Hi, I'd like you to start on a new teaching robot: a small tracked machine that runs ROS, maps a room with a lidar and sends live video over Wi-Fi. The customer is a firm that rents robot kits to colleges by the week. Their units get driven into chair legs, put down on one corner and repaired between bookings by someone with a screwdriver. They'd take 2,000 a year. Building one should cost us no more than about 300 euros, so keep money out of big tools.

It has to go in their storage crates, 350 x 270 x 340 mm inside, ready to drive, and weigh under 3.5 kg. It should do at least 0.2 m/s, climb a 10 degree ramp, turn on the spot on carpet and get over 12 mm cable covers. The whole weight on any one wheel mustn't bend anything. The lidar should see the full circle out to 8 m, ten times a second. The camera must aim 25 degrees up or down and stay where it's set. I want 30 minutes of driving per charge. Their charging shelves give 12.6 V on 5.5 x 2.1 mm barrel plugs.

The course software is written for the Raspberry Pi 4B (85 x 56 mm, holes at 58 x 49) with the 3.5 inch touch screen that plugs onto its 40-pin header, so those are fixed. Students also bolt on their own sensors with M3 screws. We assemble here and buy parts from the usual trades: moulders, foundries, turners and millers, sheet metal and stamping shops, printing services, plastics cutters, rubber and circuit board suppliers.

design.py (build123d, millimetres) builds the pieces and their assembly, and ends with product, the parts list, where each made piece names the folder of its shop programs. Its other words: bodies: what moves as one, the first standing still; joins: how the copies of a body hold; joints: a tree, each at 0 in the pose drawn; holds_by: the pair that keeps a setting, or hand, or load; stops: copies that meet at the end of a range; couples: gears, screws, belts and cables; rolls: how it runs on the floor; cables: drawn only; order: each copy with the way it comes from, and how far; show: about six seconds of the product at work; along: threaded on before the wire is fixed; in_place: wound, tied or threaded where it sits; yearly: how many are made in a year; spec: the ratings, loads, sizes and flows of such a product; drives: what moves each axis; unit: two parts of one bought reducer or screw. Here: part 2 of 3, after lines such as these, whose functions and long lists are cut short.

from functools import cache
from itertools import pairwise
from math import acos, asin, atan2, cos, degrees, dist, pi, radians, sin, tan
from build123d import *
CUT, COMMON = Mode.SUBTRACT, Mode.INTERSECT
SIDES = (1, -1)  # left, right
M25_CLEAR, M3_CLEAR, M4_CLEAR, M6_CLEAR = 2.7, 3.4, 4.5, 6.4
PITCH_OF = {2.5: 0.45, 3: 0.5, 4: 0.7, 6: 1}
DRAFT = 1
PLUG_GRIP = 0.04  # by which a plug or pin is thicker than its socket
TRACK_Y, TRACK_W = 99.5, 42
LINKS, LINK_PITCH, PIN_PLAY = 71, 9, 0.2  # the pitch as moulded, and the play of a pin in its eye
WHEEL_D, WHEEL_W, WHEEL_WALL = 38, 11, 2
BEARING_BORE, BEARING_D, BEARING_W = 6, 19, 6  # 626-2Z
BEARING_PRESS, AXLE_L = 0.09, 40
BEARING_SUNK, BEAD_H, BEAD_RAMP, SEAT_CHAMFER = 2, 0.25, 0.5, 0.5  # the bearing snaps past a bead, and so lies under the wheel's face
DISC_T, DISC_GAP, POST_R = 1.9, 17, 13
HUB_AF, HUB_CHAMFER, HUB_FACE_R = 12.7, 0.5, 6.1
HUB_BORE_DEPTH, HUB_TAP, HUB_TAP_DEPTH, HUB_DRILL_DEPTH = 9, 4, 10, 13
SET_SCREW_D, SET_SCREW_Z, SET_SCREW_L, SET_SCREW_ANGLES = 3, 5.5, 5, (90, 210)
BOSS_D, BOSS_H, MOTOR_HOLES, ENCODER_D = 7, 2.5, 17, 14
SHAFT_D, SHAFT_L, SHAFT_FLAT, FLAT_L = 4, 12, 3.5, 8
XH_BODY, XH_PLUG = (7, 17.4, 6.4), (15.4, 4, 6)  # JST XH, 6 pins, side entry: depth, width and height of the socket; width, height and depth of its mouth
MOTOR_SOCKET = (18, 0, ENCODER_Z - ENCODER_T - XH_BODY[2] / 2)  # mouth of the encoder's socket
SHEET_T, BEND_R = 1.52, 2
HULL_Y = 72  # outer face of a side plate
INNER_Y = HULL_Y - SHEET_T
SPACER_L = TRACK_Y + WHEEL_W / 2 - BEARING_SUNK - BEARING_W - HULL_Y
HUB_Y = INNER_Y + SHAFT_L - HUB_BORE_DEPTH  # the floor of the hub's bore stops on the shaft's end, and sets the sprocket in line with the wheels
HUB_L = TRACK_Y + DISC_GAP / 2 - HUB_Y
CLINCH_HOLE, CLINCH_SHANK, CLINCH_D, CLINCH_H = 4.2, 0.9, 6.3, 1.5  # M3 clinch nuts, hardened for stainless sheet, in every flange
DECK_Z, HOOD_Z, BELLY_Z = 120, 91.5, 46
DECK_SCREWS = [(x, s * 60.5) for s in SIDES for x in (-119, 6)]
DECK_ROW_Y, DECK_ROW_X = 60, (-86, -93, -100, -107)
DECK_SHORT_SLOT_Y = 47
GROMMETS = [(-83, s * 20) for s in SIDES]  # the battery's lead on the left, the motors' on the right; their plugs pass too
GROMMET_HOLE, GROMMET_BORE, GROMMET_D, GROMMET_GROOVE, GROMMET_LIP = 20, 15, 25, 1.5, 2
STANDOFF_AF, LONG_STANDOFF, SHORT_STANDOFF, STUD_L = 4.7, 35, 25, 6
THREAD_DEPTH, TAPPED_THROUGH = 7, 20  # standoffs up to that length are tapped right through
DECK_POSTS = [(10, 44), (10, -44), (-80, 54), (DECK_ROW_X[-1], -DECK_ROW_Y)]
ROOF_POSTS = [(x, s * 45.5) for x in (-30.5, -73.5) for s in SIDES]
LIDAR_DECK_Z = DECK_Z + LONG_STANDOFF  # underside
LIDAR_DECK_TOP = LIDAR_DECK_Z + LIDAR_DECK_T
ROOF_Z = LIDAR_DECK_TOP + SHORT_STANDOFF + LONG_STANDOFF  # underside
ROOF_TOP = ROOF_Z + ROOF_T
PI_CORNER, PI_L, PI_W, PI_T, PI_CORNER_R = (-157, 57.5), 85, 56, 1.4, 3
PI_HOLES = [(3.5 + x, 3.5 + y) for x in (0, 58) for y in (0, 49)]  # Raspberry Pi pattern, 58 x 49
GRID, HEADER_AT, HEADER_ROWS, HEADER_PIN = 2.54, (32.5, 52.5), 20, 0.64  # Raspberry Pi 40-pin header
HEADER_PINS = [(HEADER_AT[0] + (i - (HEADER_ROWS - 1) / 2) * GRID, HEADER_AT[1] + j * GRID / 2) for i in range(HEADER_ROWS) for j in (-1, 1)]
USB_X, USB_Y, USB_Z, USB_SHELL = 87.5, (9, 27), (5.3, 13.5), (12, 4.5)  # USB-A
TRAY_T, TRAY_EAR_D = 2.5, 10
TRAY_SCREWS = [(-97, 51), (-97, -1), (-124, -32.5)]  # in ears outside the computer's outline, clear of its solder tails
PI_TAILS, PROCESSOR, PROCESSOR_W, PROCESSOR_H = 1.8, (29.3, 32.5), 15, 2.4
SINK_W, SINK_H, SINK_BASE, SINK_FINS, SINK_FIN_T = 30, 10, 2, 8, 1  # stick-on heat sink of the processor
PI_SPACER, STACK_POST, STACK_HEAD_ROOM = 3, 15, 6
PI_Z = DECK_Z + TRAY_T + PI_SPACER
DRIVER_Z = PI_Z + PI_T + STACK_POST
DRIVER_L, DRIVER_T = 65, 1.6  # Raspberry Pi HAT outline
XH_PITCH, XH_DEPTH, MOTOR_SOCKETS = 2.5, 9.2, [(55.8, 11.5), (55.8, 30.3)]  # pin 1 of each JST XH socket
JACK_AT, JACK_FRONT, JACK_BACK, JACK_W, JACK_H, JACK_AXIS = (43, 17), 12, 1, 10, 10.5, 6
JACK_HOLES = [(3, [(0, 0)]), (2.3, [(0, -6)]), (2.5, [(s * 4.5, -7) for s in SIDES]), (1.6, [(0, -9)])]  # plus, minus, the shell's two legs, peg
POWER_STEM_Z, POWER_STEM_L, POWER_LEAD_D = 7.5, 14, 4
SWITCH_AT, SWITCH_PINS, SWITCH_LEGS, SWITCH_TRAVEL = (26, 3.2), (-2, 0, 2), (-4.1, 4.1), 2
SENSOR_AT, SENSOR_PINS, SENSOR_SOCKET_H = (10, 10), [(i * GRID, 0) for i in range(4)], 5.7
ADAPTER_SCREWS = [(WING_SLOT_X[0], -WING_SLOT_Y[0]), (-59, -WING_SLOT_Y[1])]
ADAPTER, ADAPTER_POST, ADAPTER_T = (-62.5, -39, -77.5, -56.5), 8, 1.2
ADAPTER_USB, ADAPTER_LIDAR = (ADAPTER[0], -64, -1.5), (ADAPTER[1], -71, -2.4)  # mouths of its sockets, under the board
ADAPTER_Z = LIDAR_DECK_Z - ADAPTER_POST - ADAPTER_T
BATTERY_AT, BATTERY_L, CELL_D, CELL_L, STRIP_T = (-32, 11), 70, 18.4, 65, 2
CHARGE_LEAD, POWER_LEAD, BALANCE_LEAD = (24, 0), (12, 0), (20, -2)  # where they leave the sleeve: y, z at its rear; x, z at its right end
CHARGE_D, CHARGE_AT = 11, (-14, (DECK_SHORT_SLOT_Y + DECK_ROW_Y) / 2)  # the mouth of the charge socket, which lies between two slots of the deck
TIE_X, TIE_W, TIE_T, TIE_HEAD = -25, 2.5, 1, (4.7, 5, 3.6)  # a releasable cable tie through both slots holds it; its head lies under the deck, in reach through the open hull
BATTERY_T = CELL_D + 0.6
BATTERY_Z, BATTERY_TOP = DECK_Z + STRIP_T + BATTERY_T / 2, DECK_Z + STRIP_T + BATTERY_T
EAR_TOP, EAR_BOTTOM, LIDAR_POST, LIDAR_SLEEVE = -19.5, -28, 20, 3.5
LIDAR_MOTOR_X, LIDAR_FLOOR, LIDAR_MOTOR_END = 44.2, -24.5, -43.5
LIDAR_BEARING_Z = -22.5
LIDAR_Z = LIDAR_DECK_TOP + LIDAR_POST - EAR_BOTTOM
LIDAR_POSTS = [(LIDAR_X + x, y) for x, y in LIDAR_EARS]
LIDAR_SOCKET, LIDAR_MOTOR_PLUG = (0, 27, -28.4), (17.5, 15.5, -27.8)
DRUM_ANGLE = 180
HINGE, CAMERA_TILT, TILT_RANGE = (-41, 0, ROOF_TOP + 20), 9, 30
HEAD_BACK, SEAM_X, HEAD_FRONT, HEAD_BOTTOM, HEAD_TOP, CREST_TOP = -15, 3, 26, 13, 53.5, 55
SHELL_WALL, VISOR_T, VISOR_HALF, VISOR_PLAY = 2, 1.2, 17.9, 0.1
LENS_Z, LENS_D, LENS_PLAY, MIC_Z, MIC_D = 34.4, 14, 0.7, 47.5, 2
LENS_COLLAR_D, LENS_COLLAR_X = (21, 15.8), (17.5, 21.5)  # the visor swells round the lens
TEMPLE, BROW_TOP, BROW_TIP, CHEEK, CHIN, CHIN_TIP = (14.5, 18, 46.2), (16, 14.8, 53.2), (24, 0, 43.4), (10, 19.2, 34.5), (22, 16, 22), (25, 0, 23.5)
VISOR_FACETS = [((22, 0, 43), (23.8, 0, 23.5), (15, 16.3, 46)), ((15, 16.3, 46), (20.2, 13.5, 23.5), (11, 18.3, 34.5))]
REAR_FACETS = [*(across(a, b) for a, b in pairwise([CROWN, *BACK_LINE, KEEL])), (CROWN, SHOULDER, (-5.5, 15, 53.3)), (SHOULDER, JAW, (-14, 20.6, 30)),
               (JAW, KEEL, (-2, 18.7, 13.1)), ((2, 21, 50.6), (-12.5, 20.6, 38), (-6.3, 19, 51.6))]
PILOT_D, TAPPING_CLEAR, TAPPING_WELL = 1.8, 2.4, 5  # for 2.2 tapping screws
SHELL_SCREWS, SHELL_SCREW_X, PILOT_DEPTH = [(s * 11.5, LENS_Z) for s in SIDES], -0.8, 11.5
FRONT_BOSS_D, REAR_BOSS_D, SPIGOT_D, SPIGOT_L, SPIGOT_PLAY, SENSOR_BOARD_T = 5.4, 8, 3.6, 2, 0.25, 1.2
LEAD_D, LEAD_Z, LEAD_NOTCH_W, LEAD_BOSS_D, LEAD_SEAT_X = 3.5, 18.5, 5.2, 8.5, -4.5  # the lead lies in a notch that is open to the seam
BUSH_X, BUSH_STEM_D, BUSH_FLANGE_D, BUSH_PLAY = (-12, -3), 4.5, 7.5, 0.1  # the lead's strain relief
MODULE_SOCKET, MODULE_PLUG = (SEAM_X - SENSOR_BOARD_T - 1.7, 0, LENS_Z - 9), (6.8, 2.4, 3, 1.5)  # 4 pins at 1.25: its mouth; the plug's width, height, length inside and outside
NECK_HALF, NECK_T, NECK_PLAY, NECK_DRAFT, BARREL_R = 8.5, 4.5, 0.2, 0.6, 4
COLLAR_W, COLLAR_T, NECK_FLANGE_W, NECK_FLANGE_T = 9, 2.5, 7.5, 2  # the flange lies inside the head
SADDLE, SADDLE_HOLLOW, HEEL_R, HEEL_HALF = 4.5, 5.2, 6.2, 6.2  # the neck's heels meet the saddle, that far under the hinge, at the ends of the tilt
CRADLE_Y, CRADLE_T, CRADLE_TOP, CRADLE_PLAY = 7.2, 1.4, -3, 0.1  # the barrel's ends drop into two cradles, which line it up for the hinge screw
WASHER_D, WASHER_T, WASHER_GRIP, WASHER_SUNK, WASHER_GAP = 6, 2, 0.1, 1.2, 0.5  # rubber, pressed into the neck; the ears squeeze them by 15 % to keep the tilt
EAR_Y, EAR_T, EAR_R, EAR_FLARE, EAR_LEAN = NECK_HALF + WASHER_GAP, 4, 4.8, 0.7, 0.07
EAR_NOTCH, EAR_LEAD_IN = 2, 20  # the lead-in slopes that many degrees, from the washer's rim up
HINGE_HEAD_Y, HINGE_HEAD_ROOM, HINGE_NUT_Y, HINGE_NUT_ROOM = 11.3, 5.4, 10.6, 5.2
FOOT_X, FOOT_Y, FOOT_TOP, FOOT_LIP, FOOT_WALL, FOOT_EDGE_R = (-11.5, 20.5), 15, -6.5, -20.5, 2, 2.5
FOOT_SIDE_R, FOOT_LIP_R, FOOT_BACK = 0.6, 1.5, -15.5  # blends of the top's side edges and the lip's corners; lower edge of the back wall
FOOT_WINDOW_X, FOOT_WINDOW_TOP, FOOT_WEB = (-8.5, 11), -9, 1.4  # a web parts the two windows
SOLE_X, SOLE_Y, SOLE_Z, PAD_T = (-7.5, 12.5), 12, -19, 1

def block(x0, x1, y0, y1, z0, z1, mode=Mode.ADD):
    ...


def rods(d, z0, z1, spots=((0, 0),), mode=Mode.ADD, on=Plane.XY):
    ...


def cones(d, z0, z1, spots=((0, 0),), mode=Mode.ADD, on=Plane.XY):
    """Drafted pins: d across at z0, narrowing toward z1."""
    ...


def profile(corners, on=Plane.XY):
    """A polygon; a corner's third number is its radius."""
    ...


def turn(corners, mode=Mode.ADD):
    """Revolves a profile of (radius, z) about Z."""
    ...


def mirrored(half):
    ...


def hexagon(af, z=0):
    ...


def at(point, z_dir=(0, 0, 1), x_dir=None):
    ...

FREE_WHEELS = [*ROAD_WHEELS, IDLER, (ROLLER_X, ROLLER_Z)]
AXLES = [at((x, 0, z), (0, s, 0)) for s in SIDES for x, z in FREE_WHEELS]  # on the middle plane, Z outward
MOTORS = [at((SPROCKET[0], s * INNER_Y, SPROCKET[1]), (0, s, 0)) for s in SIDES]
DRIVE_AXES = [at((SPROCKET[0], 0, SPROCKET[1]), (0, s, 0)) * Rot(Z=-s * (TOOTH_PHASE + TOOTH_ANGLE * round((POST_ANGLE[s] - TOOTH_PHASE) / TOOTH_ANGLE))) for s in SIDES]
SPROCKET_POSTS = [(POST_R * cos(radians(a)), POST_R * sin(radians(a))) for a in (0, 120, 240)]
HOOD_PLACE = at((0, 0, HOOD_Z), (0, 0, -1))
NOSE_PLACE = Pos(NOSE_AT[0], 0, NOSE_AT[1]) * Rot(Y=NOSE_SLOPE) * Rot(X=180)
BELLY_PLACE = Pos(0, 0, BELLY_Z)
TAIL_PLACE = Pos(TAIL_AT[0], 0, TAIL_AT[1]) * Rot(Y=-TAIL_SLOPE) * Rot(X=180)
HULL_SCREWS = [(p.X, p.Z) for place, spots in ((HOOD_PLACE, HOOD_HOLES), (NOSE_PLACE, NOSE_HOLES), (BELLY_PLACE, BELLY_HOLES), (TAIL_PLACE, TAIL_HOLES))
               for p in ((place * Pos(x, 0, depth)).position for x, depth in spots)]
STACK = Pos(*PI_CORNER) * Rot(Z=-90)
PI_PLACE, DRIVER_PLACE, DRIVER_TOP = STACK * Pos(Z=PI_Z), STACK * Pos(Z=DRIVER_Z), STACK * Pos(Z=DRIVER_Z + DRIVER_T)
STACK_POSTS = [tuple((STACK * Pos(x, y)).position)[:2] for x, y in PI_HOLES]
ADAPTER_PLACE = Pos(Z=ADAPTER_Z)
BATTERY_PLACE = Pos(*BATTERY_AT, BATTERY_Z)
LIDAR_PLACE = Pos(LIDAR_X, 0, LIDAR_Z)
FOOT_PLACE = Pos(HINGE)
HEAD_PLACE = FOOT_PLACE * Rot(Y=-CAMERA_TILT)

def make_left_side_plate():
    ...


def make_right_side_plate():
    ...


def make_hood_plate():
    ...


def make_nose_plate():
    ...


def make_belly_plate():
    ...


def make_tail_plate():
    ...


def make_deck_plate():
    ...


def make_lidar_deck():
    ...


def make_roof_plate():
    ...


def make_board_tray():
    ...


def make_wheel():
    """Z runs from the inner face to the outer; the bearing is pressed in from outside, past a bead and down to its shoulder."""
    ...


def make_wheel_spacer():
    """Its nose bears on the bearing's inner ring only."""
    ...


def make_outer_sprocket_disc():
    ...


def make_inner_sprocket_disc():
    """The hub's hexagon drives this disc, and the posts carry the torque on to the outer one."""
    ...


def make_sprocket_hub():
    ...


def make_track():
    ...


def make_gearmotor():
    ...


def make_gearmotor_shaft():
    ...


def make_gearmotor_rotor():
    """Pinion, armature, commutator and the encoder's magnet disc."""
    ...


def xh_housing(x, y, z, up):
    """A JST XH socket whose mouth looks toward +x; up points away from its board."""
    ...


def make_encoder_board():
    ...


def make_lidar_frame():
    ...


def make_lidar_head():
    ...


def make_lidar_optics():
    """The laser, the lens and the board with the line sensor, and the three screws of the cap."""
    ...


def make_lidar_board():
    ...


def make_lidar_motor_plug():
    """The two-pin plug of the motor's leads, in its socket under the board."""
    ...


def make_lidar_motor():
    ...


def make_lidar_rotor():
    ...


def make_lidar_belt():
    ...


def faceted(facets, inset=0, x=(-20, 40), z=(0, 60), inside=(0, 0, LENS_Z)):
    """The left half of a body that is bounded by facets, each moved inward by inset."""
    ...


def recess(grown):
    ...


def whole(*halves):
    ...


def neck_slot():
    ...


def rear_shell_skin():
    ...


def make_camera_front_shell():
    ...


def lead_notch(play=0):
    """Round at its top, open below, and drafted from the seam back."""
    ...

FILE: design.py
def make_camera_rear_shell():
    seat = SEAM_X - SENSOR_BOARD_T
    with BuildPart() as room:
        add(whole(faceted(REAR_FACETS, SHELL_WALL, (-20, SEAM_X))))
        cones(REAR_BOSS_D, HEAD_BACK, seat, SHELL_SCREWS, CUT, Plane.YZ)  # bosses
        cones(LEAD_BOSS_D, HEAD_BACK, LEAD_SEAT_X, [(0, LEAD_Z)], CUT, Plane.YZ)
    with BuildPart() as shell:
        add(rear_shell_skin())
        add(room.part, mode=CUT)
        rods(SPIGOT_D + SPIGOT_PLAY, SEAM_X - SPIGOT_L - SPIGOT_PLAY, seat, SHELL_SCREWS, CUT, Plane.YZ)
        rods(TAPPING_CLEAR, SHELL_SCREW_X, seat, SHELL_SCREWS, CUT, Plane.YZ)
        add(lead_notch(), mode=CUT)
        neck_slot()
    return shell.part


def lens_bore():
    with BuildPart() as bore:
        cones(LENS_D + LENS_PLAY, TEMPLE[0], HEAD_FRONT, [(0, LENS_Z)], on=Plane.YZ)
    return bore.part


def make_camera_visor():
    (wide, narrow), (back, front) = LENS_COLLAR_D, LENS_COLLAR_X
    with BuildPart() as half:
        add(faceted(VISOR_FACETS))
        with Locations(at(((back + front) / 2, 0, LENS_Z), (1, 0, 0))):
            Cone(wide / 2, narrow / 2, front - back)
        add(faceted(VISOR_FACETS, VISOR_T), mode=CUT)
        add(recess(-VISOR_PLAY), mode=COMMON)
        split(bisect_by=Plane.XZ.offset(-VISOR_HALF))  # a land at the tip takes the gate
    with BuildPart() as visor:
        add(whole(half.part))
        add(lens_bore(), mode=CUT)
    return visor.part


def make_camera_neck():
    """Z is the hinge's axis, X the view and Y up. A collar and a flange take the head's wall between them; the neck is glued into the front shell."""
    heel = acos(SADDLE / HEEL_R) + radians(TILT_RANGE)
    heel_x, heel_y, rear, front = HEEL_R * sin(heel), -HEEL_R * cos(heel), SEAM_X - NECK_T / 2, SEAM_X + NECK_T / 2
    under, over, r = HEAD_BOTTOM - NECK_PLAY / 2, HEAD_BOTTOM + SHELL_WALL + NECK_PLAY, BARREL_R
    with BuildPart() as neck:
        with BuildSketch():
            Circle(r)
            add(profile([(rear, 0), (r - 0.5, -1), (front, r), (front, over), (rear, over)]))
            with Locations((SEAM_X, under - COLLAR_T / 2)):
                Rectangle(COLLAR_W, COLLAR_T)
            with Locations((SEAM_X, over + NECK_FLANGE_T / 2)):
                Rectangle(NECK_FLANGE_W, NECK_FLANGE_T)
        extrude(amount=NECK_HALF, taper=NECK_DRAFT)
        extrude(profile([(-heel_x, heel_y), (0, 0.5 - r), (heel_x, heel_y), (r, r / 2), (1 - r, r / 2)]), HEEL_HALF, taper=NECK_DRAFT)
        cones(M25_CLEAR + 0.25, NECK_HALF, 0, mode=CUT)
        rods(WASHER_D - WASHER_GRIP, NECK_HALF - WASHER_SUNK, NECK_HALF, mode=CUT)
        mirror(about=Plane.XY)
    return neck.part


@cache
def foot_skin():
    """The foot's body, solid."""
    with BuildPart() as skin:
        extrude(profile(mirrored([(x, FOOT_Y) for x in FOOT_X]), Plane.XY.offset(FOOT_LIP)), FOOT_TOP - FOOT_LIP, taper=DRAFT)
        fillet(skin.edges().filter_by(Axis.Y).group_by(Axis.Z)[-1], FOOT_EDGE_R)
        fillet([e for e in skin.edges() if abs(e.center().Y) > SOLE_Y and e.center().Z > FOOT_LIP + 1], FOOT_SIDE_R)
    return skin.part


def foot_fork():
    """Two ears with the saddle's rails and the cradles between them."""
    base, top, rim = FOOT_TOP - 0.5, EAR_R + 1, WASHER_D / 2
    with BuildPart() as fork:
        extrude(profile([(-EAR_R - EAR_FLARE, base), (EAR_R + EAR_FLARE, base), (EAR_R, EAR_R, EAR_R - 0.3), (-EAR_R, EAR_R, EAR_R - 0.3)], Plane.XZ), -FOOT_Y)
        section = profile([(EAR_Y - EAR_LEAN, base), (EAR_Y + EAR_T + EAR_LEAN, base), (EAR_Y + EAR_T - EAR_LEAN, top),
                           (EAR_Y + EAR_LEAN + (top - rim) * tan(radians(EAR_LEAD_IN)), top), (EAR_Y + EAR_LEAN, rim)], Plane.YZ)
        extrude(section, 2 * EAR_R, both=True, mode=COMMON)
        extrude(profile(mirrored([(x, EAR_Y + 1) for x in (-EAR_NOTCH / 2, EAR_NOTCH / 2)])).moved(Pos(Y=EAR_Y)), top, taper=-DRAFT, mode=CUT)
        for s in SIDES:
            rail = [(s * SADDLE_HOLLOW / 2, base), (s * EAR_R, base), (s * (EAR_R - 0.2), -SADDLE), (s * (SADDLE_HOLLOW / 2 + 0.2), -SADDLE)]
            extrude(profile(rail, Plane.XZ), -EAR_Y - 1)
        with BuildSketch(Plane.XY.offset(base)):
            with Locations((0, CRADLE_Y)):
                Rectangle(2 * BARREL_R, CRADLE_T)
        extrude(amount=CRADLE_TOP - base, taper=DRAFT)
        rods(2 * (BARREL_R + CRADLE_PLAY), 0, -NECK_HALF, mode=CUT, on=Plane.XZ)
        mirror(about=Plane.XZ)
    return fork.part


def foot_windows():
    """What the two side cores leave free between the foot's top and its sole."""
    (rear, front), floor, reach = FOOT_WINDOW_X, SOLE_Z + FOOT_WALL, FOOT_Y + 0.5
    with BuildPart() as left:
        extrude(profile([(rear, floor), (front, floor), (front, FOOT_WINDOW_TOP, 1), (rear, FOOT_WINDOW_TOP, 1)], Plane.XZ.offset(-reach)), reach - FOOT_WEB / 2, taper=DRAFT)
    return left.part, mirror(left.part, Plane.XZ)


def hinge_cores():
    """What the two side cores leave free in the ears: the nut's pocket on the left, the screw's hole and head room on the right."""
    start, reach = EAR_Y - 0.2, EAR_Y + EAR_T + 1
    with BuildPart() as left:
        rods(M25_CLEAR, -start, -reach, on=Plane.XZ)
        extrude(Plane.XZ * hexagon(HINGE_NUT_ROOM, -HINGE_NUT_Y), HINGE_NUT_Y - reach)
    with BuildPart() as right:
        rods(M25_CLEAR, start, reach, on=Plane.XZ)
        rods(HINGE_HEAD_ROOM, HINGE_HEAD_Y, reach, on=Plane.XZ)
    return left.part, right.part


def make_camera_foot():
    """Its lip hooks over the roof's front edge."""
    (rear, front), ceiling, lip = FOOT_X, FOOT_TOP - FOOT_WALL, FOOT_X[1] - FOOT_EDGE_R
    underside = [(rear - 1, FOOT_LIP - 1), (rear - 1, FOOT_BACK), (SOLE_X[0] - 0.1, FOOT_BACK), (SOLE_X[0], SOLE_Z), (lip, SOLE_Z), (lip + 0.1, FOOT_LIP - 1)]
    hollow = mirrored([(SOLE_X[1], FOOT_Y - FOOT_WALL), (front - FOOT_WALL, FOOT_Y - FOOT_WALL)])
    windows, cores = foot_windows(), hinge_cores()
    with BuildPart() as foot:
        add(foot_skin())
        outline = [(-FOOT_Y, FOOT_LIP, FOOT_LIP_R), (FOOT_Y, FOOT_LIP, FOOT_LIP_R), (FOOT_Y, FOOT_TOP), (-FOOT_Y, FOOT_TOP)]
        extrude(profile(outline, Plane.YZ), front + 1, both=True, mode=COMMON)
        extrude(profile(underside, Plane.XZ), FOOT_Y + 1, both=True, mode=CUT)
        extrude(profile(hollow, Plane.XY.offset(FOOT_LIP)), ceiling - FOOT_LIP, taper=DRAFT, mode=CUT)
        for s in SIDES:
            block(rear, FOOT_WINDOW_X[1] + 0.2, s * SOLE_Y, s * (FOOT_Y + 1), FOOT_LIP, SOLE_Z + FOOT_WALL + 0.1, CUT)
        add(foot_fork())
        for room in (*windows, *cores):
            add(room, mode=CUT)
    return foot.part


def make_camera_module():
    back, (x, _, z), (width, height, depth, _) = SEAM_X - SENSOR_BOARD_T, MODULE_SOCKET, MODULE_PLUG
    with BuildPart() as module:
        block(back, SEAM_X, -15, 15, LENS_Z - 11, LENS_Z + 11)
        rods(SPIGOT_D + SPIGOT_PLAY, back, SEAM_X, SHELL_SCREWS, CUT, Plane.YZ)
        block(2 * x - back, back, -4, 4, z, z + 4)  # socket of the lead
        block(x - height / 2, x + height / 2, -width / 2, width / 2, z, z + depth, CUT)
        block(SEAM_X, SEAM_X + 6, -7, 7, LENS_Z - 7, LENS_Z + 7)  # M12 lens holder
        rods(12, SEAM_X + 6, 18, [(0, LENS_Z)], on=Plane.YZ)
        rods(LENS_D, 18, 24.5, [(0, LENS_Z)], on=Plane.YZ)
        chamfer(module.edges().group_by(Axis.X)[-1], 0.5)
        rods(10, 23.8, 24.5, [(0, LENS_Z)], CUT, Plane.YZ)
        rods(4, 23, 23.8, [(0, LENS_Z)], CUT, Plane.YZ)
    return module.part


def make_lead_bush():
    """Moulded on the camera's lead. It fills the rear shell's notch: its flange takes a pull on the lead, and its tongue butts on the neck."""
    (outer, inner), axis = BUSH_X, [(0, LEAD_Z)]
    with BuildPart() as flange:
        rods(BUSH_FLANGE_D, LEAD_SEAT_X, inner, axis, on=Plane.YZ)
        split(bisect_by=Plane.XY.offset(LEAD_Z - 0.5))
    with BuildPart() as bush:
        add(lead_notch(BUSH_PLAY))
        add(rear_shell_skin(), mode=COMMON)
        block(inner, SEAM_X, -LEAD_NOTCH_W, LEAD_NOTCH_W, HEAD_BOTTOM + SHELL_WALL, HEAD_TOP, CUT)
        split(bisect_by=Plane.YZ.offset(SEAM_X - NECK_T / 2), keep=Keep.BOTTOM)
        add(flange.part)
        rods(BUSH_STEM_D, outer, inner, axis, on=Plane.YZ)
        rods(LEAD_D, outer, inner, axis, CUT, Plane.YZ)
    return bush.part


def make_pad(length, width, thick):
    with BuildPart() as pad:
        block(-length / 2, length / 2, -width / 2, width / 2, 0, thick)
    return pad.part


# ======== Boards

def board_blank(length, thick):
    extrude(profile([(x, y, PI_CORNER_R) for x, y in ((0, 0), (length, 0), (length, PI_W), (0, PI_W))]), thick)


def square_pins(spots, z0, z1, mode=Mode.ADD):
    with Locations([(x, y, (z0 + z1) / 2) for x, y in spots]):
        Box(HEADER_PIN, HEADER_PIN - PLUG_GRIP * (mode == CUT), abs(z1 - z0), mode=mode)


def header_body(rows, z0, z1):
    x0 = HEADER_PINS[0][0] - GRID / 2
    block(x0, x0 + rows * GRID, HEADER_AT[1] - GRID, HEADER_AT[1] + GRID, z0, z1)


def moved(origin, spots):
    return [(origin[0] + x, origin[1] + y) for x, y in spots]


XH_PINS = [(0, i * XH_PITCH) for i in range(6)]
XH_MOUTH = (XH_DEPTH, 2.5 * XH_PITCH, XH_BODY[2] / 2)


def make_driver_board():
    with BuildPart() as board:
        board_blank(DRIVER_L, DRIVER_T)
        for d, spots in ((M25_CLEAR, PI_HOLES), (1, HEADER_PINS), (1, moved(SENSOR_AT, SENSOR_PINS)), *((d, moved(JACK_AT, spots)) for d, spots in JACK_HOLES),
                         (0.95, [p for socket in MOTOR_SOCKETS for p in moved(socket, XH_PINS)]),
                         (0.9, moved(SWITCH_AT, [(x, 0) for x in SWITCH_PINS])), (1.5, moved(SWITCH_AT, [(x, 0) for x in SWITCH_LEGS]))):
            rods(d, 0, DRIVER_T, spots, CUT)
    return board.part


def make_stacking_header():
    """Under the driver board it sits on the computer's pins; its own long pins carry the screen."""
    with BuildPart() as header:
        header_body(HEADER_ROWS, 2.5 - STACK_POST, 0)
        square_pins(HEADER_PINS, 2.5 - STACK_POST, 9 - STACK_POST, CUT)
        square_pins(HEADER_PINS, 0, 12)
    return header.part


def make_motor_socket():
    x, y, z = XH_MOUTH
    with BuildPart() as socket:
        xh_housing(x, y, z, 1)
        square_pins(XH_PINS, -3.2, z + HEADER_PIN / 2)
        for _, pin in XH_PINS:
            block(0, x - XH_BODY[0], pin - HEADER_PIN / 2, pin + HEADER_PIN / 2, z - HEADER_PIN / 2, z + HEADER_PIN / 2)
    return socket.part


def make_power_socket():
    with BuildPart() as socket:
        block(-JACK_W / 2, JACK_W / 2, -JACK_FRONT, JACK_BACK, 0, JACK_H)
        rods(5.5, JACK_FRONT - 9.5, JACK_FRONT, [(0, JACK_AXIS)], CUT, Plane.XZ)
        rods(2.5, JACK_FRONT - 9.5, JACK_FRONT - 1, [(0, JACK_AXIS)], on=Plane.XZ)
        for d, spots in JACK_HOLES:
            rods(d - 0.3, -3.5, 0, spots)
    return socket.part


def make_power_switch():
    with BuildPart() as switch:
        block(-4.3, 4.3, -2.2, 2.2, 0, 4.4)
        block(-1 - SWITCH_TRAVEL / 2, 1 + SWITCH_TRAVEL / 2, -2.2, 0, 1.15, 3.25, CUT)
        rods(0.7, -3, 0, [(x, 0) for x in SWITCH_PINS])
        rods(1.2, -3, 1, [(x, 0) for x in SWITCH_LEGS])
    return switch.part


def make_switch_lever():
    with BuildPart() as lever:
        block(-1 - SWITCH_TRAVEL / 2, 1 - SWITCH_TRAVEL / 2, -6.2, -0.05, 1.2, 3.2)
    return lever.part


def make_sensor_socket():
    with BuildPart() as socket:
        block(-GRID / 2, 3.5 * GRID, -GRID / 2, GRID / 2, 0, SENSOR_SOCKET_H)
        square_pins(SENSOR_PINS, 0.3, SENSOR_SOCKET_H, CUT)
        square_pins(SENSOR_PINS, -3, 0)
    return socket.part


def make_inertial_module():
    with BuildPart() as module:
        block(-GRID / 2, 3.5 * GRID, -GRID / 2, GRID / 2, 0, 2.5)
        square_pins(SENSOR_PINS, -5, 0)
        block(-3.7, 11.3, -1.5, 18.5, 2.5, 3.7)
        block(2.3, 5.3, 9, 12, 3.7, 4.7)
    return module.part


def make_computer():
    with BuildPart() as board:
        board_blank(PI_L, PI_T)
        rods(M25_CLEAR, 0, PI_T, PI_HOLES, CUT)
    return board.part


def make_computer_sockets():
    width, height = USB_SHELL
    with BuildPart() as metal:
        for y in USB_Y:
            block(USB_X - 17.5, USB_X, y - 6.6, y + 6.6, PI_T, 17)
            for z in USB_Z:
                block(USB_X - 9, USB_X, y - width / 2, y + width / 2, z - height / 2, z + height / 2, CUT)
        block(USB_X - 21.5, USB_X, 37.8, 53.8, PI_T, PI_T + 13.5)  # Ethernet
        block(USB_X - 14, USB_X, 39.9, 51.7, PI_T + 3, PI_T + 11.5, CUT)
        for x, half in ((11.2, 4.5), (26, 3.3), (39.5, 3.3)):  # USB-C and two micro HDMI
            block(x - half, x + half, -1.2, 6.3, PI_T, PI_T + 3.2)
            block(x - half + 0.4, x + half - 0.4, -1.2, 4, PI_T + 0.4, PI_T + 2.8, CUT)
        for y in (*USB_Y, 45.8):  # solder tails
            block(USB_X - 17, USB_X - 4, y - 6.6, y + 6.6, -PI_TAILS, 0)
        with Locations((*PROCESSOR, PI_T + PROCESSOR_H / 2)):
            Box(PROCESSOR_W, PROCESSOR_W, PROCESSOR_H)
        block(6.5, 17, 36, 48.5, PI_T, PI_T + 1.6)  # radio
        block(1.8, 13.3, 22, 34, -1.4, 0)  # card holder
    return metal.part


def make_computer_header():
    with BuildPart() as parts:
        header_body(HEADER_ROWS, PI_T, PI_T + 2.5)
        square_pins(HEADER_PINS, PI_T + 2.5, PI_T + 8.5)
        square_pins(HEADER_PINS, -PI_TAILS, 0)
        for x0, x1, y0, y1, high in ((40, 50, 25, 40, 1), (55, 63, 20, 28, 1), (56, 62, 35, 41, 1), (2.7, 5.3, 17, 39, 5.5), (45.2, 47.8, 0.5, 22.5, 5.5), (50.5, 57.5, 0, 13, 6)):
            block(x0, x1, y0, y1, PI_T, PI_T + high)  # memory, USB and network chips, display, camera and audio sockets
        block(-2.5, 1.8, 22.5, 33.5, -1.1, 0)  # system card
    return parts.part


def make_heat_sink():
    """Its channels run along Y, and open to the rear of the stack."""
    with BuildPart() as sink:
        block(-SINK_W / 2, SINK_W / 2, -SINK_W / 2, SINK_W / 2, 0, SINK_BASE)
        with Locations((0, 0, SINK_H / 2)), GridLocations((SINK_W - SINK_FIN_T) / (SINK_FINS - 1), 0, SINK_FINS, 1):
            Box(SINK_FIN_T, SINK_W, SINK_H)
    return sink.part


def make_screen_board():
    rows = 13
    with BuildPart() as board:
        board_blank(PI_L, 1.6)
        header_body(rows, -13, 0)
        square_pins(HEADER_PINS[:2 * rows], -13, -5.5, CUT)
    return board.part


def make_screen_frame():
    with BuildPart() as frame:
        block(0.8, PI_L - 0.8, 0.5, PI_W - 0.5, 1.6, 5)
        for x in (8, 30, 52, 74):  # catches of the bezel
            for y in (0.5, PI_W - 0.5):
                block(x, x + 4, y - 0.4, y + 0.4, 2.4, 3.8, CUT)
        for y in (11, PI_W - 11):
            block(0.4, 1.2, y - 2, y + 2, 2.4, 3.8, CUT)
    return frame.part


def make_screen_tails():
    """The flexible leads of the display and the touch panel fold round the frame's right end."""
    with BuildPart() as tails:
        for y0, y1, top in ((11, 16, 5), (17, 45, 3.6)):
            extrude(profile([(PI_L - 0.8, 1.6), (PI_L, 1.6), (PI_L, top, 0.7), (PI_L - 0.8, top)], Plane.XZ.offset(-y1)), y1 - y0)
    return tails.part


def make_screen_glass():
    with BuildPart() as glass:
        block(1.3, PI_L - 1.8, 0.8, PI_W - 0.8, 5, 6.2)
    return glass.part


def make_lidar_adapter():
    x0, x1, y0, y1 = ADAPTER
    with BuildPart() as adapter:
        block(x0, x1, y0, y1, 0, ADAPTER_T)
        rods(M25_CLEAR, 0, ADAPTER_T, ADAPTER_SCREWS, CUT)
        x, y, z = ADAPTER_USB  # micro USB
        block(x, x + 5.5, y - 3.8, y + 3.8, 2 * z, 0)
        block(x, x + 4.5, y - 3.4, y + 3.4, z - 0.9, z + 0.9, CUT)
        x, y, z = ADAPTER_LIDAR  # JST PH
        block(x - 7.5, x, y - 6, y + 6, 2 * z, 0)
        block(x - 5, x, y - 4.9, y + 4.9, z - 1.7, z + 1.7, CUT)
        block(-54, -49, -66, -61, -1, 0)
    return adapter.part


def make_battery():
    with BuildPart() as sleeve:
        with BuildSketch(Plane.XZ):
            SlotCenterToCenter(2 * CELL_D, BATTERY_T)
        extrude(amount=BATTERY_L / 2, both=True)
        fillet(sleeve.edges().filter_by(Plane.XZ), 2)
        with BuildSketch(Plane.XZ.offset(1)):
            SlotCenterToCenter(2 * CELL_D, CELL_D)
        extrude(amount=CELL_L / 2, both=True, mode=CUT)
        block(-22, 22, CELL_L / 2 - 1, CELL_L / 2 + 1.5, -7, 7, CUT)
        rods(3.4, CELL_L / 2, BATTERY_L / 2, [BALANCE_LEAD], CUT, Plane.XZ)
        rods(3.4, -CELL_D, -2 * CELL_D, [CHARGE_LEAD], CUT, Plane.YZ)
        rods(POWER_LEAD_D + 0.4, -CELL_D, -2 * CELL_D, [POWER_LEAD], CUT, Plane.YZ)
    return sleeve.part


def make_battery_cells():
    with BuildPart() as cells:  # three 18650 cells and their protection board
        rods(CELL_D - 0.05, 1 - CELL_L / 2, 1 + CELL_L / 2, [(i * CELL_D, 0) for i in (-1, 0, 1)], on=Plane.XZ)
        block(-22, 22, CELL_L / 2 - 1, CELL_L / 2 + 0.6, -7, 7)
    return cells.part


# ======== Plugs: the socket's mouth lies on z = 0, and the lead leaves toward +z

def make_flat_plug(width, height, inside, outside):
    with BuildPart() as plug:
        block(-width / 2, width / 2, -(height + PLUG_GRIP) / 2, (height + PLUG_GRIP) / 2, -inside, outside)
        block(-width / 2 - 0.8, width / 2 + 0.8, -height / 2, height / 2, outside - 1, outside)  # grip
    return plug.part


def make_usb_plug(shell, inside, grip):
    width, height, length = grip
    with BuildPart() as plug:
        block(-shell[0] / 2, shell[0] / 2, -(shell[1] + PLUG_GRIP) / 2, (shell[1] + PLUG_GRIP) / 2, -inside, 2)
        extrude(profile(mirrored([(-width / 2, height / 2, 2), (width / 2, height / 2, 2)]), Plane.XY.offset(2)), length)
        cones(5.5, 2 + length, 7 + length)
    return plug.part


def make_power_plug():
    """Right-angled: the lead leaves toward +x."""
    with BuildPart() as plug:
        rods(5.5 + PLUG_GRIP, -9.5, 0.5)
        rods(2.5, -9.5, 0, mode=CUT)
        rods(9, 0.5, 12)
        cones(7, 0, POWER_STEM_L, [(0, POWER_STEM_Z)], on=Plane.YZ)
    return plug.part


def make_charge_socket():
    with BuildPart() as socket:
        ribs = [p for z in range(24, 34, 2) for p in ((4, z), (4, z + 1.2), (3, z + 1.2), (3, z + 2))]
        turn([(0, 10), (2.75, 10), (2.75, 0), (CHARGE_D / 2, 0, 1), (CHARGE_D / 2, 21), *ribs, (0, 34)])
    return socket.part


def make_cable_tie():
    """Drawn tight round the charge socket, whose axis is X, and the strip of deck between the two slots."""
    r, strip, under = CHARGE_D / 2, (DECK_ROW_Y - DECK_SHORT_SLOT_Y - M3_CLEAR) / 2, -CHARGE_D / 2 - SHEET_T
    with BuildSketch(Plane.YZ) as bundle:
        Circle(r)
        Polygon((-strip, under), (strip, under), (strip, -r), (r, 0), (-r, 0), (-strip, -r), align=None)
        make_hull()
    with BuildPart() as tie:
        extrude(offset(bundle.sketch, TIE_T), TIE_W / 2, both=True)
        extrude(bundle.sketch, TIE_W, both=True, mode=CUT)
        with Locations((0, -strip, under - TIE_HEAD[2] / 2)):
            Box(*TIE_HEAD)
    return tie.part


# ======== Standard parts

def pan_head(d, head_d, head_h, length, tip):
    with BuildPart() as screw:
        turn([(0, head_h), (0.3 * head_d, head_h), (head_d / 2, 0.45 * head_h, 0.4 * head_h), (head_d / 2, 0), (d / 2, 0), (d / 2, tip[1] - length), (tip[0], -length), (0, -length)])
        for plane in (Plane.XZ, Plane.YZ):  # cross recess
            extrude(profile([(-0.28 * head_d, head_h + 0.01), (0.28 * head_d, head_h + 0.01), (0.08 * head_d, 0.25 * head_h), (-0.08 * head_d, 0.25 * head_h)], plane),
                    0.06 * head_d, both=True, mode=CUT)
    return screw.part


@cache
def make_screw(d, length):
    """ISO 7045"""
    head_d, head_h = {2.5: (5, 2.1), 3: (5.6, 2.4), 4: (8, 3.1), 6: (12, 4.6)}[d]
    return pan_head(d, head_d, head_h, length, (0.39 * d, 0.11 * d))


@cache
def make_tapping_screw(length):
    return pan_head(2.2, 4.2, 1.8, length, (0.2, 1.8))


@cache
def make_lock_nut(d):
    """ISO 10511, with its nylon ring"""
    af, high, top = {2.5: (5, 2, 2.75), 3: (5.5, 2.4, 4), 6: (10, 5.2, 7)}[d]
    corner, bevel = 0.58 * af, 0.06 * af
    with BuildPart() as nut:
        turn([(d / 2, 0), (af / 2 - 0.05, 0), (corner, bevel), (corner, high - bevel), (af / 2 - 0.05, high), (d / 2, high)])
        extrude(hexagon(af), high, mode=COMMON)
        turn([(d / 2, high), (0.47 * af, high), (0.47 * af, top, 0.09 * af), (d / 2, top)])
    return nut.part


@cache
def make_clinch_nut():
    """M3; its shank is pressed into the sheet, which lies under z = 0."""
    with BuildPart() as nut:
        rods(CLINCH_D, 0, CLINCH_H)
        rods(CLINCH_HOLE, -CLINCH_SHANK, 0)
        rods(3, -CLINCH_SHANK, CLINCH_H, mode=CUT)
    return nut.part


@cache
def make_ring(bore, outside, high):
    with BuildPart() as ring:
        rods(outside, 0, high)
        rods(bore, 0, high, mode=CUT)
    return ring.part


def make_set_screw():
    """ISO 4766, slotted"""
    with BuildPart() as screw:
        turn([(0, 0), (1.5, 0), (1.5, 0.35 - SET_SCREW_L), (1.15, -SET_SCREW_L), (0, -SET_SCREW_L)])
        block(-2, 2, -0.2, 0.2, -1, 0, CUT)
    return screw.part


def make_bearing_outer_ring(shield_bore, d, width):
    """With its two shields, which lie below the faces."""
    rim = d / 2 - 1.4
    with BuildPart() as ring:
        turn([(shield_bore / 2, 0.4), (rim, 0.4), (rim, 0), (d / 2, 0, 0.3), (d / 2, width, 0.3), (rim, width), (rim, width - 0.4), (shield_bore / 2, width - 0.4)])
    return ring.part


def make_grommet():
    """The panel's top face lies on z = 0."""
    bore, groove, r, under = GROMMET_BORE / 2, GROMMET_HOLE / 2, GROMMET_D / 2, -GROMMET_GROOVE - GROMMET_LIP
    with BuildPart() as grommet:
        turn([(bore, GROMMET_LIP, 0.4), (r, GROMMET_LIP, 0.8), (r, 0, 0.8), (groove, 0), (groove, -GROMMET_GROOVE), (r, -GROMMET_GROOVE, 0.8), (r, under, 0.8), (bore, under, 0.4)])
    return grommet.part


@cache
def make_standoff(d, af, length, stud=0):
    with BuildPart() as standoff:
        extrude(hexagon(af), length)
        turn([(0, 0), (af / 2 - 0.05, 0), (0.6 * af, 0.1 * af), (0.6 * af, length - 0.1 * af), (af / 2 - 0.05, length), (0, length)], COMMON)
        rods(d, 0 if length <= TAPPED_THROUGH else length - THREAD_DEPTH, length, mode=CUT)
        rods(d, 0, -stud or THREAD_DEPTH, mode=Mode.ADD if stud else CUT)
    return standoff.part


# ======== Plugs in their sockets
UP, DOWN, AHEAD, BACK, LEFT, RIGHT = (0, 0, 1), (0, 0, -1), (1, 0, 0), (-1, 0, 0), (0, 1, 0), (0, -1, 0)
ENCODER_PLUGS = [motor * at(MOTOR_SOCKET, AHEAD) for motor in MOTORS]
DRIVER_PLUGS = [DRIVER_TOP * Pos(*socket) * at(XH_MOUTH, AHEAD) for socket in MOTOR_SOCKETS]
POWER_PLUG = DRIVER_TOP * at((JACK_AT[0], JACK_AT[1] - JACK_FRONT, JACK_AXIS), RIGHT)
CAMERA_PLUG, LIDAR_USB_PLUG = PI_PLACE * at((USB_X, USB_Y[1], USB_Z[0]), AHEAD), PI_PLACE * at((USB_X, USB_Y[1], USB_Z[1]), AHEAD)
ADAPTER_PLUG = ADAPTER_PLACE * at(ADAPTER_USB, BACK)
LIDAR_PLUGS = [LIDAR_PLACE * at(LIDAR_SOCKET, LEFT), ADAPTER_PLACE * at(ADAPTER_LIDAR, AHEAD)]
CHARGE_SOCKET, BALANCE_PLUG = at((*CHARGE_AT, DECK_Z + CHARGE_D / 2), BACK), at((-20, -17, BATTERY_TOP + 2 + PLUG_GRIP / 2), RIGHT)
USB_GRIP, MICRO_GRIP = (15.5, 7.5, 22), (10, 5.5, 12)

SET_SCREW_TIPS = (SHAFT_FLAT - SHAFT_D / 2, SHAFT_D / 2 - 0.01)  # one on the flat, one on the round

if __name__ == "__main__":
    wheel, spacer, hub, track = make_wheel(), make_wheel_spacer(), make_sprocket_hub(), make_track()
    inner_disc, outer_disc, set_screw = make_inner_sprocket_disc(), make_outer_sprocket_disc(), make_set_screw()
    gearmotor, shaft, rotor, encoder = make_gearmotor(), make_gearmotor_shaft(), make_gearmotor_rotor(), make_encoder_board()
    outer_ring, motor_socket, strip = make_bearing_outer_ring(10.3, BEARING_D, BEARING_W), make_motor_socket(), make_pad(46, 20, STRIP_T)
    usb_plug, long_standoff = make_usb_plug(USB_SHELL, 9, USB_GRIP), make_standoff(3, STANDOFF_AF, LONG_STANDOFF, STUD_L)
    wheel_face, disc_in, disc_out = TRACK_Y + WHEEL_W / 2, TRACK_Y - DISC_GAP / 2 - DISC_T, TRACK_Y + DISC_GAP / 2 + DISC_T
    flip, drum = Rot(X=180), LIDAR_PLACE * Rot(Z=DRUM_ANGLE)
    assembly = Compound(children=[
        at((0, HULL_Y, 0), RIGHT) * make_left_side_plate(),  # Left side plate-1
        at((0, -HULL_Y, 0), LEFT, BACK) * make_right_side_plate(),  # Right side plate-1
        HOOD_PLACE * make_hood_plate(),  # Hood plate-1
        NOSE_PLACE * make_nose_plate(),  # Nose plate-1
        BELLY_PLACE * make_belly_plate(),  # Belly plate-1
        TAIL_PLACE * make_tail_plate(),  # Tail plate-1
        *[at((x, s * HULL_Y, z), (0, s, 0)) * make_screw(3, 6) for s in SIDES for x, z in HULL_SCREWS],  # Hull screw
        *[at((x, s * (INNER_Y - SHEET_T), z), (0, -s, 0)) * make_clinch_nut() for s in SIDES for x, z in HULL_SCREWS],  # Hull nut
        *[place * gearmotor for place in MOTORS],  # Gearmotor
        *[place * rotor for place in MOTORS],  # Gearmotor rotor
        *[place * encoder for place in MOTORS],  # Encoder board
        *[axis * Pos(Z=INNER_Y) * Rot(Z=SET_SCREW_ANGLES[0]) * shaft for axis in DRIVE_AXES],  # Gearmotor shaft
        *[place * Pos(0, s * MOTOR_HOLES / 2, SHEET_T) * make_screw(3, 5) for place in MOTORS for s in SIDES],  # Motor screw
        *[axis * Pos(Z=HUB_Y) * hub for axis in DRIVE_AXES],  # Sprocket hub
        *[axis * Rot(Z=a) * at((tip + SET_SCREW_L, 0, HUB_Y + SET_SCREW_Z), AHEAD) * set_screw for axis in DRIVE_AXES for a, tip in zip(SET_SCREW_ANGLES, SET_SCREW_TIPS)],  # Set screw
        *[axis * Pos(Z=disc_in) * inner_disc for axis in DRIVE_AXES],  # Inner sprocket disc
        *[axis * Pos(Z=disc_out - DISC_T) * outer_disc for axis in DRIVE_AXES],  # Outer sprocket disc
        *[axis * Pos(*p, disc_in + DISC_T) * make_standoff(3, STANDOFF_AF, DISC_GAP) for axis in DRIVE_AXES for p in SPROCKET_POSTS],  # Sprocket post
        *[axis * Pos(*p, z) * way * make_screw(3, 8) for axis in DRIVE_AXES for z, way in ((disc_in, flip), (disc_out, Pos())) for p in SPROCKET_POSTS],  # Sprocket screw
        *[axis * Pos(Z=disc_out) * make_screw(HUB_TAP, 10) for axis in DRIVE_AXES],  # Hub screw
        *[axle * Pos(Z=wheel_face - WHEEL_W) * wheel for axle in AXLES],  # Wheel
        *[axle * Pos(Z=HULL_Y + SPACER_L) * outer_ring for axle in AXLES],  # Bearing outer ring
        *[axle * Pos(Z=HULL_Y + SPACER_L) * make_ring(BEARING_BORE, 10.2, BEARING_W) for axle in AXLES],  # Bearing inner ring
        *[axle * Pos(Z=HULL_Y) * spacer for axle in AXLES],  # Wheel spacer
        *[axle * Pos(Z=wheel_face - BEARING_SUNK) * make_screw(BEARING_BORE, AXLE_L) for axle in AXLES],  # Axle screw
        *[axle * Pos(Z=INNER_Y) * flip * make_lock_nut(BEARING_BORE) for axle in AXLES],  # Axle nut
        *[Pos(Y=s * TRACK_Y) * track for s in SIDES],  # Track
        Pos(Z=DECK_Z - SHEET_T) * make_deck_plate(),  # Deck plate-1
        *[Pos(*p, DECK_Z) * make_grommet() for p in GROMMETS],  # Grommet
        *[Pos(*p, DECK_Z) * make_screw(3, 6) for p in DECK_SCREWS],  # Deck screw
        *[Pos(*p, DECK_Z - 2 * SHEET_T) * flip * make_clinch_nut() for p in DECK_SCREWS],  # Deck nut
        *[Pos(*p, DECK_Z) * make_standoff(3, STANDOFF_AF, LONG_STANDOFF) for p in DECK_POSTS],  # Deck standoff
        *[Pos(*p, DECK_Z - SHEET_T) * flip * make_screw(3, 6) for p in DECK_POSTS],  # Standoff screw
        Pos(Z=DECK_Z) * make_board_tray(),  # Board tray-1
        *[Pos(*p, DECK_Z + TRAY_T) * make_screw(3, 6) for p in TRAY_SCREWS],  # Tray screw
        *[Pos(*p, DECK_Z - SHEET_T) * flip * make_clinch_nut() for p in TRAY_SCREWS],  # Tray nut
        *[Pos(*p, DECK_Z + TRAY_T) * make_ring(M25_CLEAR, 5, PI_SPACER) for p in STACK_POSTS],  # Computer spacer
        PI_PLACE * make_computer(),  # Computer-1
        PI_PLACE * make_computer_sockets(),  # Computer sockets-1
        PI_PLACE * make_computer_header(),  # Computer header-1
        PI_PLACE * Pos(*PROCESSOR, PI_T + PROCESSOR_H) * make_heat_sink(),  # Heat sink-1
        *[Pos(*p, PI_Z + PI_T) * make_standoff(2.5, 5, STACK_POST) for p in STACK_POSTS],  # Stack post
        *[Pos(*p, DECK_Z) * flip * make_screw(2.5, 12) for p in STACK_POSTS],  # Stack screw
        DRIVER_PLACE * make_driver_board(),  # Driver board-1
        DRIVER_PLACE * make_stacking_header(),  # Stacking header-1
        *[DRIVER_TOP * Pos(*p) * motor_socket for p in MOTOR_SOCKETS],  # Motor socket
        DRIVER_TOP * Pos(*JACK_AT) * make_power_socket(),  # Power socket-1
        DRIVER_TOP * Pos(*SWITCH_AT) * make_power_switch(),  # Power switch-1
        DRIVER_TOP * Pos(*SWITCH_AT) * make_switch_lever(),  # Switch lever-1
        DRIVER_TOP * Pos(*SENSOR_AT) * make_sensor_socket(),  # Sensor socket-1
        DRIVER_TOP * Pos(*SENSOR_AT, SENSOR_SOCKET_H) * make_inertial_module(),  # Inertial module-1
        *[Pos(*p, DRIVER_Z + DRIVER_T) * make_screw(2.5, 8) for p in STACK_POSTS],  # Driver screw
        *[Pos(BATTERY_AT[0], BATTERY_AT[1] + s * 16, DECK_Z) * strip for s in SIDES],  # Battery strip
        BATTERY_PLACE * make_battery(),  # Battery-1
        BATTERY_PLACE * make_battery_cells(),  # Battery cells-1
        CHARGE_SOCKET * make_charge_socket(),  # Charge socket-1
        Pos(TIE_X, CHARGE_AT[1], DECK_Z + CHARGE_D / 2) * make_cable_tie(),  # Cable tie-1
        BALANCE_PLUG * make_flat_plug(10.4, 4, 4, 3),  # Balance plug-1
        POWER_PLUG * make_power_plug(),  # Power plug-1
        *[place * make_flat_plug(*XH_PLUG, 3) for place in ENCODER_PLUGS],  # Encoder plug
        *[place * make_flat_plug(*XH_PLUG, 3) for place in DRIVER_PLUGS],  # Motor plug
        CAMERA_PLUG * usb_plug,  # Camera plug-1
        LIDAR_USB_PLUG * usb_plug,  # Lidar USB plug-1
        ADAPTER_PLUG * make_usb_plug((6.8, 1.8), 4.5, MICRO_GRIP),  # Adapter plug-1
        *[place * make_flat_plug(9.8, 3.4, 5, 3) for place in LIDAR_PLUGS],  # Lidar plug
        Pos(Z=LIDAR_DECK_Z) * make_lidar_deck(),  # Lidar deck-1
        *[Pos(*p, LIDAR_DECK_TOP) * make_screw(3, 10) for p in DECK_POSTS],  # Lidar deck screw
        *[Pos(*p, LIDAR_DECK_TOP) * make_standoff(3, 5.5, LIDAR_POST) for p in LIDAR_POSTS],  # Lidar post
        *[Pos(*p, LIDAR_DECK_TOP) * make_standoff(3, STANDOFF_AF, SHORT_STANDOFF) for p in ROOF_POSTS],  # Lower roof standoff
        *[Pos(*p, LIDAR_DECK_Z) * flip * make_screw(3, 12) for p in LIDAR_POSTS],  # Lidar post screw
        *[Pos(*p, LIDAR_DECK_Z) * flip * make_screw(3, 10) for p in ROOF_POSTS],  # Roof post screw
        *[Pos(*p, LIDAR_DECK_TOP + SHORT_STANDOFF) * long_standoff for p in ROOF_POSTS],  # Upper roof standoff
        ADAPTER_PLACE * make_lidar_adapter(),  # Lidar adapter-1
        *[Pos(*p, ADAPTER_Z + ADAPTER_T) * make_standoff(2.5, 5, ADAPTER_POST) for p in ADAPTER_SCREWS],  # Adapter post
        *[Pos(*p, LIDAR_DECK_TOP) * make_screw(2.5, 8) for p in ADAPTER_SCREWS],  # Adapter screw
        *[Pos(*p, ADAPTER_Z) * flip * make_screw(2.5, 4) for p in ADAPTER_SCREWS],  # Adapter board screw
        LIDAR_PLACE * make_lidar_frame(),  # Lidar frame-1
        LIDAR_PLACE * make_lidar_board(),  # Lidar board-1
        LIDAR_PLACE * make_lidar_motor_plug(),  # Lidar motor plug-1
        drum * make_lidar_head(),  # Lidar head-1
        drum * make_lidar_optics(),  # Lidar optics-1
        LIDAR_PLACE * Pos(Z=LIDAR_BEARING_Z) * make_ring(25, 28.8, 7),  # Lidar inner ring-1
        LIDAR_PLACE * Pos(Z=LIDAR_BEARING_Z) * make_bearing_outer_ring(28.9, 37, 7),  # Lidar outer ring-1
        LIDAR_PLACE * Pos(X=LIDAR_MOTOR_X) * make_lidar_motor(),  # Lidar motor-1
        LIDAR_PLACE * Pos(X=LIDAR_MOTOR_X) * make_lidar_rotor(),  # Lidar rotor-1
        LIDAR_PLACE * make_lidar_belt(),  # Lidar belt-1
        *[Pos(*p, LIDAR_Z + EAR_TOP) * make_ring(3.2, 4.5, LIDAR_SLEEVE) for p in LIDAR_POSTS],  # Lidar sleeve
        *[Pos(*p, LIDAR_Z + EAR_TOP + LIDAR_SLEEVE) * make_screw(3, 20) for p in LIDAR_POSTS],  # Lidar screw
        STACK * Pos(Z=LIDAR_DECK_TOP) * make_screen_board(),  # Screen board-1
        STACK * Pos(Z=LIDAR_DECK_TOP) * make_screen_frame(),  # Screen frame-1
        STACK * Pos(Z=LIDAR_DECK_TOP) * make_screen_glass(),  # Screen glass-1
        STACK * Pos(Z=LIDAR_DECK_TOP) * make_screen_tails(),  # Screen tails-1
        Pos(Z=ROOF_Z) * make_roof_plate(),  # Roof plate-1
        *[Pos(*p, ROOF_TOP) * make_screw(3, 8) for p in ROOF_POSTS],  # Roof screw
        FOOT_PLACE * Pos(sum(SOLE_X) / 2, 0, SOLE_Z - PAD_T) * make_pad(SOLE_X[1] - SOLE_X[0], 2 * SOLE_Y, PAD_T),  # Camera pad-1
        FOOT_PLACE * make_camera_foot(),  # Camera foot-1
        *[HEAD_PLACE * at((0, s * (NECK_HALF - WASHER_SUNK), 0), (0, s, 0)) * make_ring(M25_CLEAR, WASHER_D, WASHER_T) for s in SIDES],  # Friction washer
        FOOT_PLACE * at((0, -HINGE_HEAD_Y, 0), RIGHT) * make_screw(2.5, 25),  # Hinge screw-1
        FOOT_PLACE * at((0, HINGE_NUT_Y, 0), LEFT) * make_lock_nut(2.5),  # Hinge nut-1
        HEAD_PLACE * Rot(X=90) * make_camera_neck(),  # Camera neck-1
        HEAD_PLACE * make_camera_front_shell(),  # Camera front shell-1
        HEAD_PLACE * make_camera_rear_shell(),  # Camera rear shell-1
        HEAD_PLACE * make_camera_visor(),  # Camera visor-1
        HEAD_PLACE * make_camera_module(),  # Camera module-1
        HEAD_PLACE * at(MODULE_SOCKET, DOWN, LEFT) * make_flat_plug(*MODULE_PLUG),  # Camera module plug-1
        HEAD_PLACE * make_lead_bush(),  # Camera lead bush-1
        *[HEAD_PLACE * at((SHELL_SCREW_X, *p), BACK) * make_tapping_screw(9.5) for p in SHELL_SCREWS],  # Shell screw
    ])


# ======== The product

def copies(name, count, first=1):
    return [f"{name}-{n}" for n in range(first, first + count)]


def made(name, material, finish, **more):
    return {name: {"folder": name.lower().replace(" ", "_"), "material": material, "finish": finish, **more}}


def bought(name, material, finish, grams, **more):
    return {"bought": name, "material": material, "finish": finish, "grams": grams, **more}


def tapped(d, start, end, male=False):
    return {"male": male, "d": d, "pitch": PITCH_OF[d], "from": list(start), "to": list(end)}


def standoff(d, af, length, material, finish, grams, stud=0):
    foot = tapped(d, (0, 0, 0), (0, 0, -stud), True) if stud else tapped(d, (0, 0, 0), (0, 0, THREAD_DEPTH))
    kind = f"male-female hexagon standoff M{d} x {length} + {stud}" if stud else f"hexagon standoff M{d} x {length}, female-female"
    threads = [tapped(d, (0, 0, 0), (0, 0, length))] if length <= TAPPED_THROUGH else [foot, tapped(d, (0, 0, length), (0, 0, length - THREAD_DEPTH))]
    return bought(f"{kind}, {af} across flats, {material}", material, finish, grams, threads=threads)


def put(names, way, travel=40):
    return {"put": [names] if isinstance(names, str) else names, "from": list(way), "travel": travel}


def group(name, first, *steps):
    return {"group": name, "steps": [{"put": [first] if isinstance(first, str) else first}, *steps]}


def hinge(name, point, axis, **more):
    return {"name": name, "type": "hinge", "on": "hull", "moves": name, "at": list(point), "axis": list(axis), **more}


def way_of(place, way=UP):
    return tuple(round(v, 4) for v in (place * Pos(way)).position - place.position)


def end_of(place, point, way=UP, body="hull"):
    """Where a lead leaves a plug, and which way."""
    return [body, [round(v, 2) for v in (place * Pos(point)).position], list(way_of(place, way))]


def lead(d, finish, *points):
    return {"d": d, "finish": finish, "through": [p if isinstance(p, list) else ["hull", list(p)] for p in points]}


SIDE_NAMES = ("left", "right")
WHEEL_NAMES = [f"{side} {wheel}" for side in SIDE_NAMES for wheel in ("rear road wheel", "middle road wheel", "front road wheel", "idler", "roller")]
PER_SIDE, SCREWS_PER_SIDE = len(FREE_WHEELS), len(HULL_SCREWS)
CROSS_PLATES = ("Hood", "Nose", "Belly", "Tail")
BLACK, POWDER, SMOKED, GREEN = "black plastic", "#141414 paint", "#3b3446 plastic", "#1f7a3a plastic"
GEARMOTOR = "gearbox motor 25 mm, 45:1, 12 V, 130 rpm, 0.59 N m at stall, Hall encoder with a 3 A JST XH socket"
TRACK = f"tank track, nylon link chain with steel pins, {LINKS} links, {LINK_PITCH} mm pitch, {TRACK_W} mm wide"
LIDAR = "lidar with scan motor, 360 degrees, 8 m, 10 Hz, 5 V 0.3 A"
COMPUTER = "Raspberry Pi 4 B single-board computer, 5 V 3 A, with its 16 GB card"
SCREEN = "3.5 inch touch screen for the Raspberry Pi header, 5 V 0.15 A"
BATTERY = "lithium battery pack 3S 18650, 12.6 V 2200 mAh, with protection board and thermistor"
SWITCH = "slide switch SPDT, right-angled, 12 V 0.1 A"
LIDAR_PARTS = [f"Lidar {part}-1" for part in ("frame", "board", "motor", "motor plug", "inner ring", "belt", "rotor", "head", "optics", "outer ring")]
CAMERA_HEAD = [f"Camera {part}-1" for part in ("neck", "front shell", "rear shell", "visor", "module", "module plug", "lead bush")] + copies("Shell screw", 2) + copies("Friction washer", 2)


def side_group(k):
    """A side plate with the deck's clinch nuts, its motor and its hub."""
    n, out, inward = k + 1, (0, SIDES[k], 0), (0, -SIDES[k], 0)
    return group(f"{SIDE_NAMES[k]} side", f"{SIDE_NAMES[k].title()} side plate-1", put(copies("Deck nut", 2, 2 * k + 1), DOWN, 10),
                 put([f"{part}-{n}" for part in ("Gearmotor", "Gearmotor rotor", "Gearmotor shaft", "Encoder board")], inward),
                 put(copies("Motor screw", 2, 2 * k + 1), out), put(f"Encoder plug-{n}", AHEAD, 15), put(f"Sprocket hub-{n}", out),
                 *(put(f"Set screw-{2 * k + 1 + i}", way_of(DRIVE_AXES[k] * Rot(Z=a), AHEAD), 10) for i, a in enumerate(SET_SCREW_ANGLES)))


def on_flange(name, plate, k):
    """The two screws or nuts of a cross plate's left or right flange."""
    return copies(name, 2, k * SCREWS_PER_SIDE + 2 * CROSS_PLATES.index(plate) + 1)


def cross_plate_steps(plate):
    """A cross plate gets its clinch nuts; then one hand holds it to the left side, and the other drives its screws."""
    return [group(plate, f"{plate} plate-1", put(on_flange("Hull nut", plate, 0), RIGHT, 10), put(on_flange("Hull nut", plate, 1), LEFT, 10)),
            put(f"@{plate}", RIGHT, 160), put(on_flange("Hull screw", plate, 0), LEFT)]


def wheel_steps(k):
    first, out, inward = k * PER_SIDE + 1, (0, SIDES[k], 0), (0, -SIDES[k], 0)
    wheels = range(first, first + PER_SIDE)
    return [*(group(f"wheel {w}", f"Wheel-{w}", put([f"Bearing outer ring-{w}", f"Bearing inner ring-{w}"], out, 20)) for w in wheels),
            put(copies("Wheel spacer", PER_SIDE, first), out), *(put(f"@wheel {w}", out) for w in wheels),
            put(copies("Axle screw", PER_SIDE, first), out, 60), put(copies("Axle nut", PER_SIDE, first), inward)]


def sprocket_steps(k):
    n, out, inward = k + 1, (0, SIDES[k], 0), (0, -SIDES[k], 0)
    return [group(f"sprocket {n}", f"Inner sprocket disc-{n}", put(copies("Sprocket post", 3, 3 * k + 1), out), put(copies("Sprocket screw", 3, 6 * k + 1), inward),
                  put(f"Outer sprocket disc-{n}", out), put(copies("Sprocket screw", 3, 6 * k + 4), out)),
            put(f"@sprocket {n}", out), put(f"Hub screw-{n}", out),
            {"put": [f"Track-{n}"], "in_place": "wound"}]  # laid round open and closed by its last pin; only then is the roller raised and locked


VIEW, BEHIND = way_of(HEAD_PLACE, AHEAD), way_of(HEAD_PLACE, BACK)
USB_END, MICRO_END, FLAT_END = (0, 0, USB_GRIP[2] + 7), (0, 0, MICRO_GRIP[2] + 7), (0, 0, 3)

product = {
    "name": "Tracked ROS SLAM robot",
    "yearly": 2000,
    "pieces": {
        **{name: entry for plate in ("Left side", "Right side", "Hood", "Nose", "Belly", "Tail", "Deck") for name, entry in made(f"{plate} plate", "stainless steel 304", POWDER).items()},
        **made("Lidar deck", "acrylic", SMOKED), **made("Roof plate", "acrylic", SMOKED), **made("Board tray", "acrylic", SMOKED),
        **made("Inner sprocket disc", "aluminium 5052-H32", "black anodised"), **made("Outer sprocket disc", "aluminium 5052-H32", "black anodised"),
        **made("Sprocket hub", "aluminium 6061-T6", "black anodised",
               threads=[tapped(HUB_TAP, (0, 0, HUB_L), (0, 0, HUB_L - HUB_TAP_DEPTH)),
                        *(tapped(SET_SCREW_D, *((r * cos(radians(a)), r * sin(radians(a)), SET_SCREW_Z) for r in (HUB_AF / 2, SHAFT_D / 2))) for a in SET_SCREW_ANGLES)]),
        **made("Wheel", "acetal (POM)", "#26282b plastic"), **made("Wheel spacer", "PA6", "#d8d8c8 plastic"),
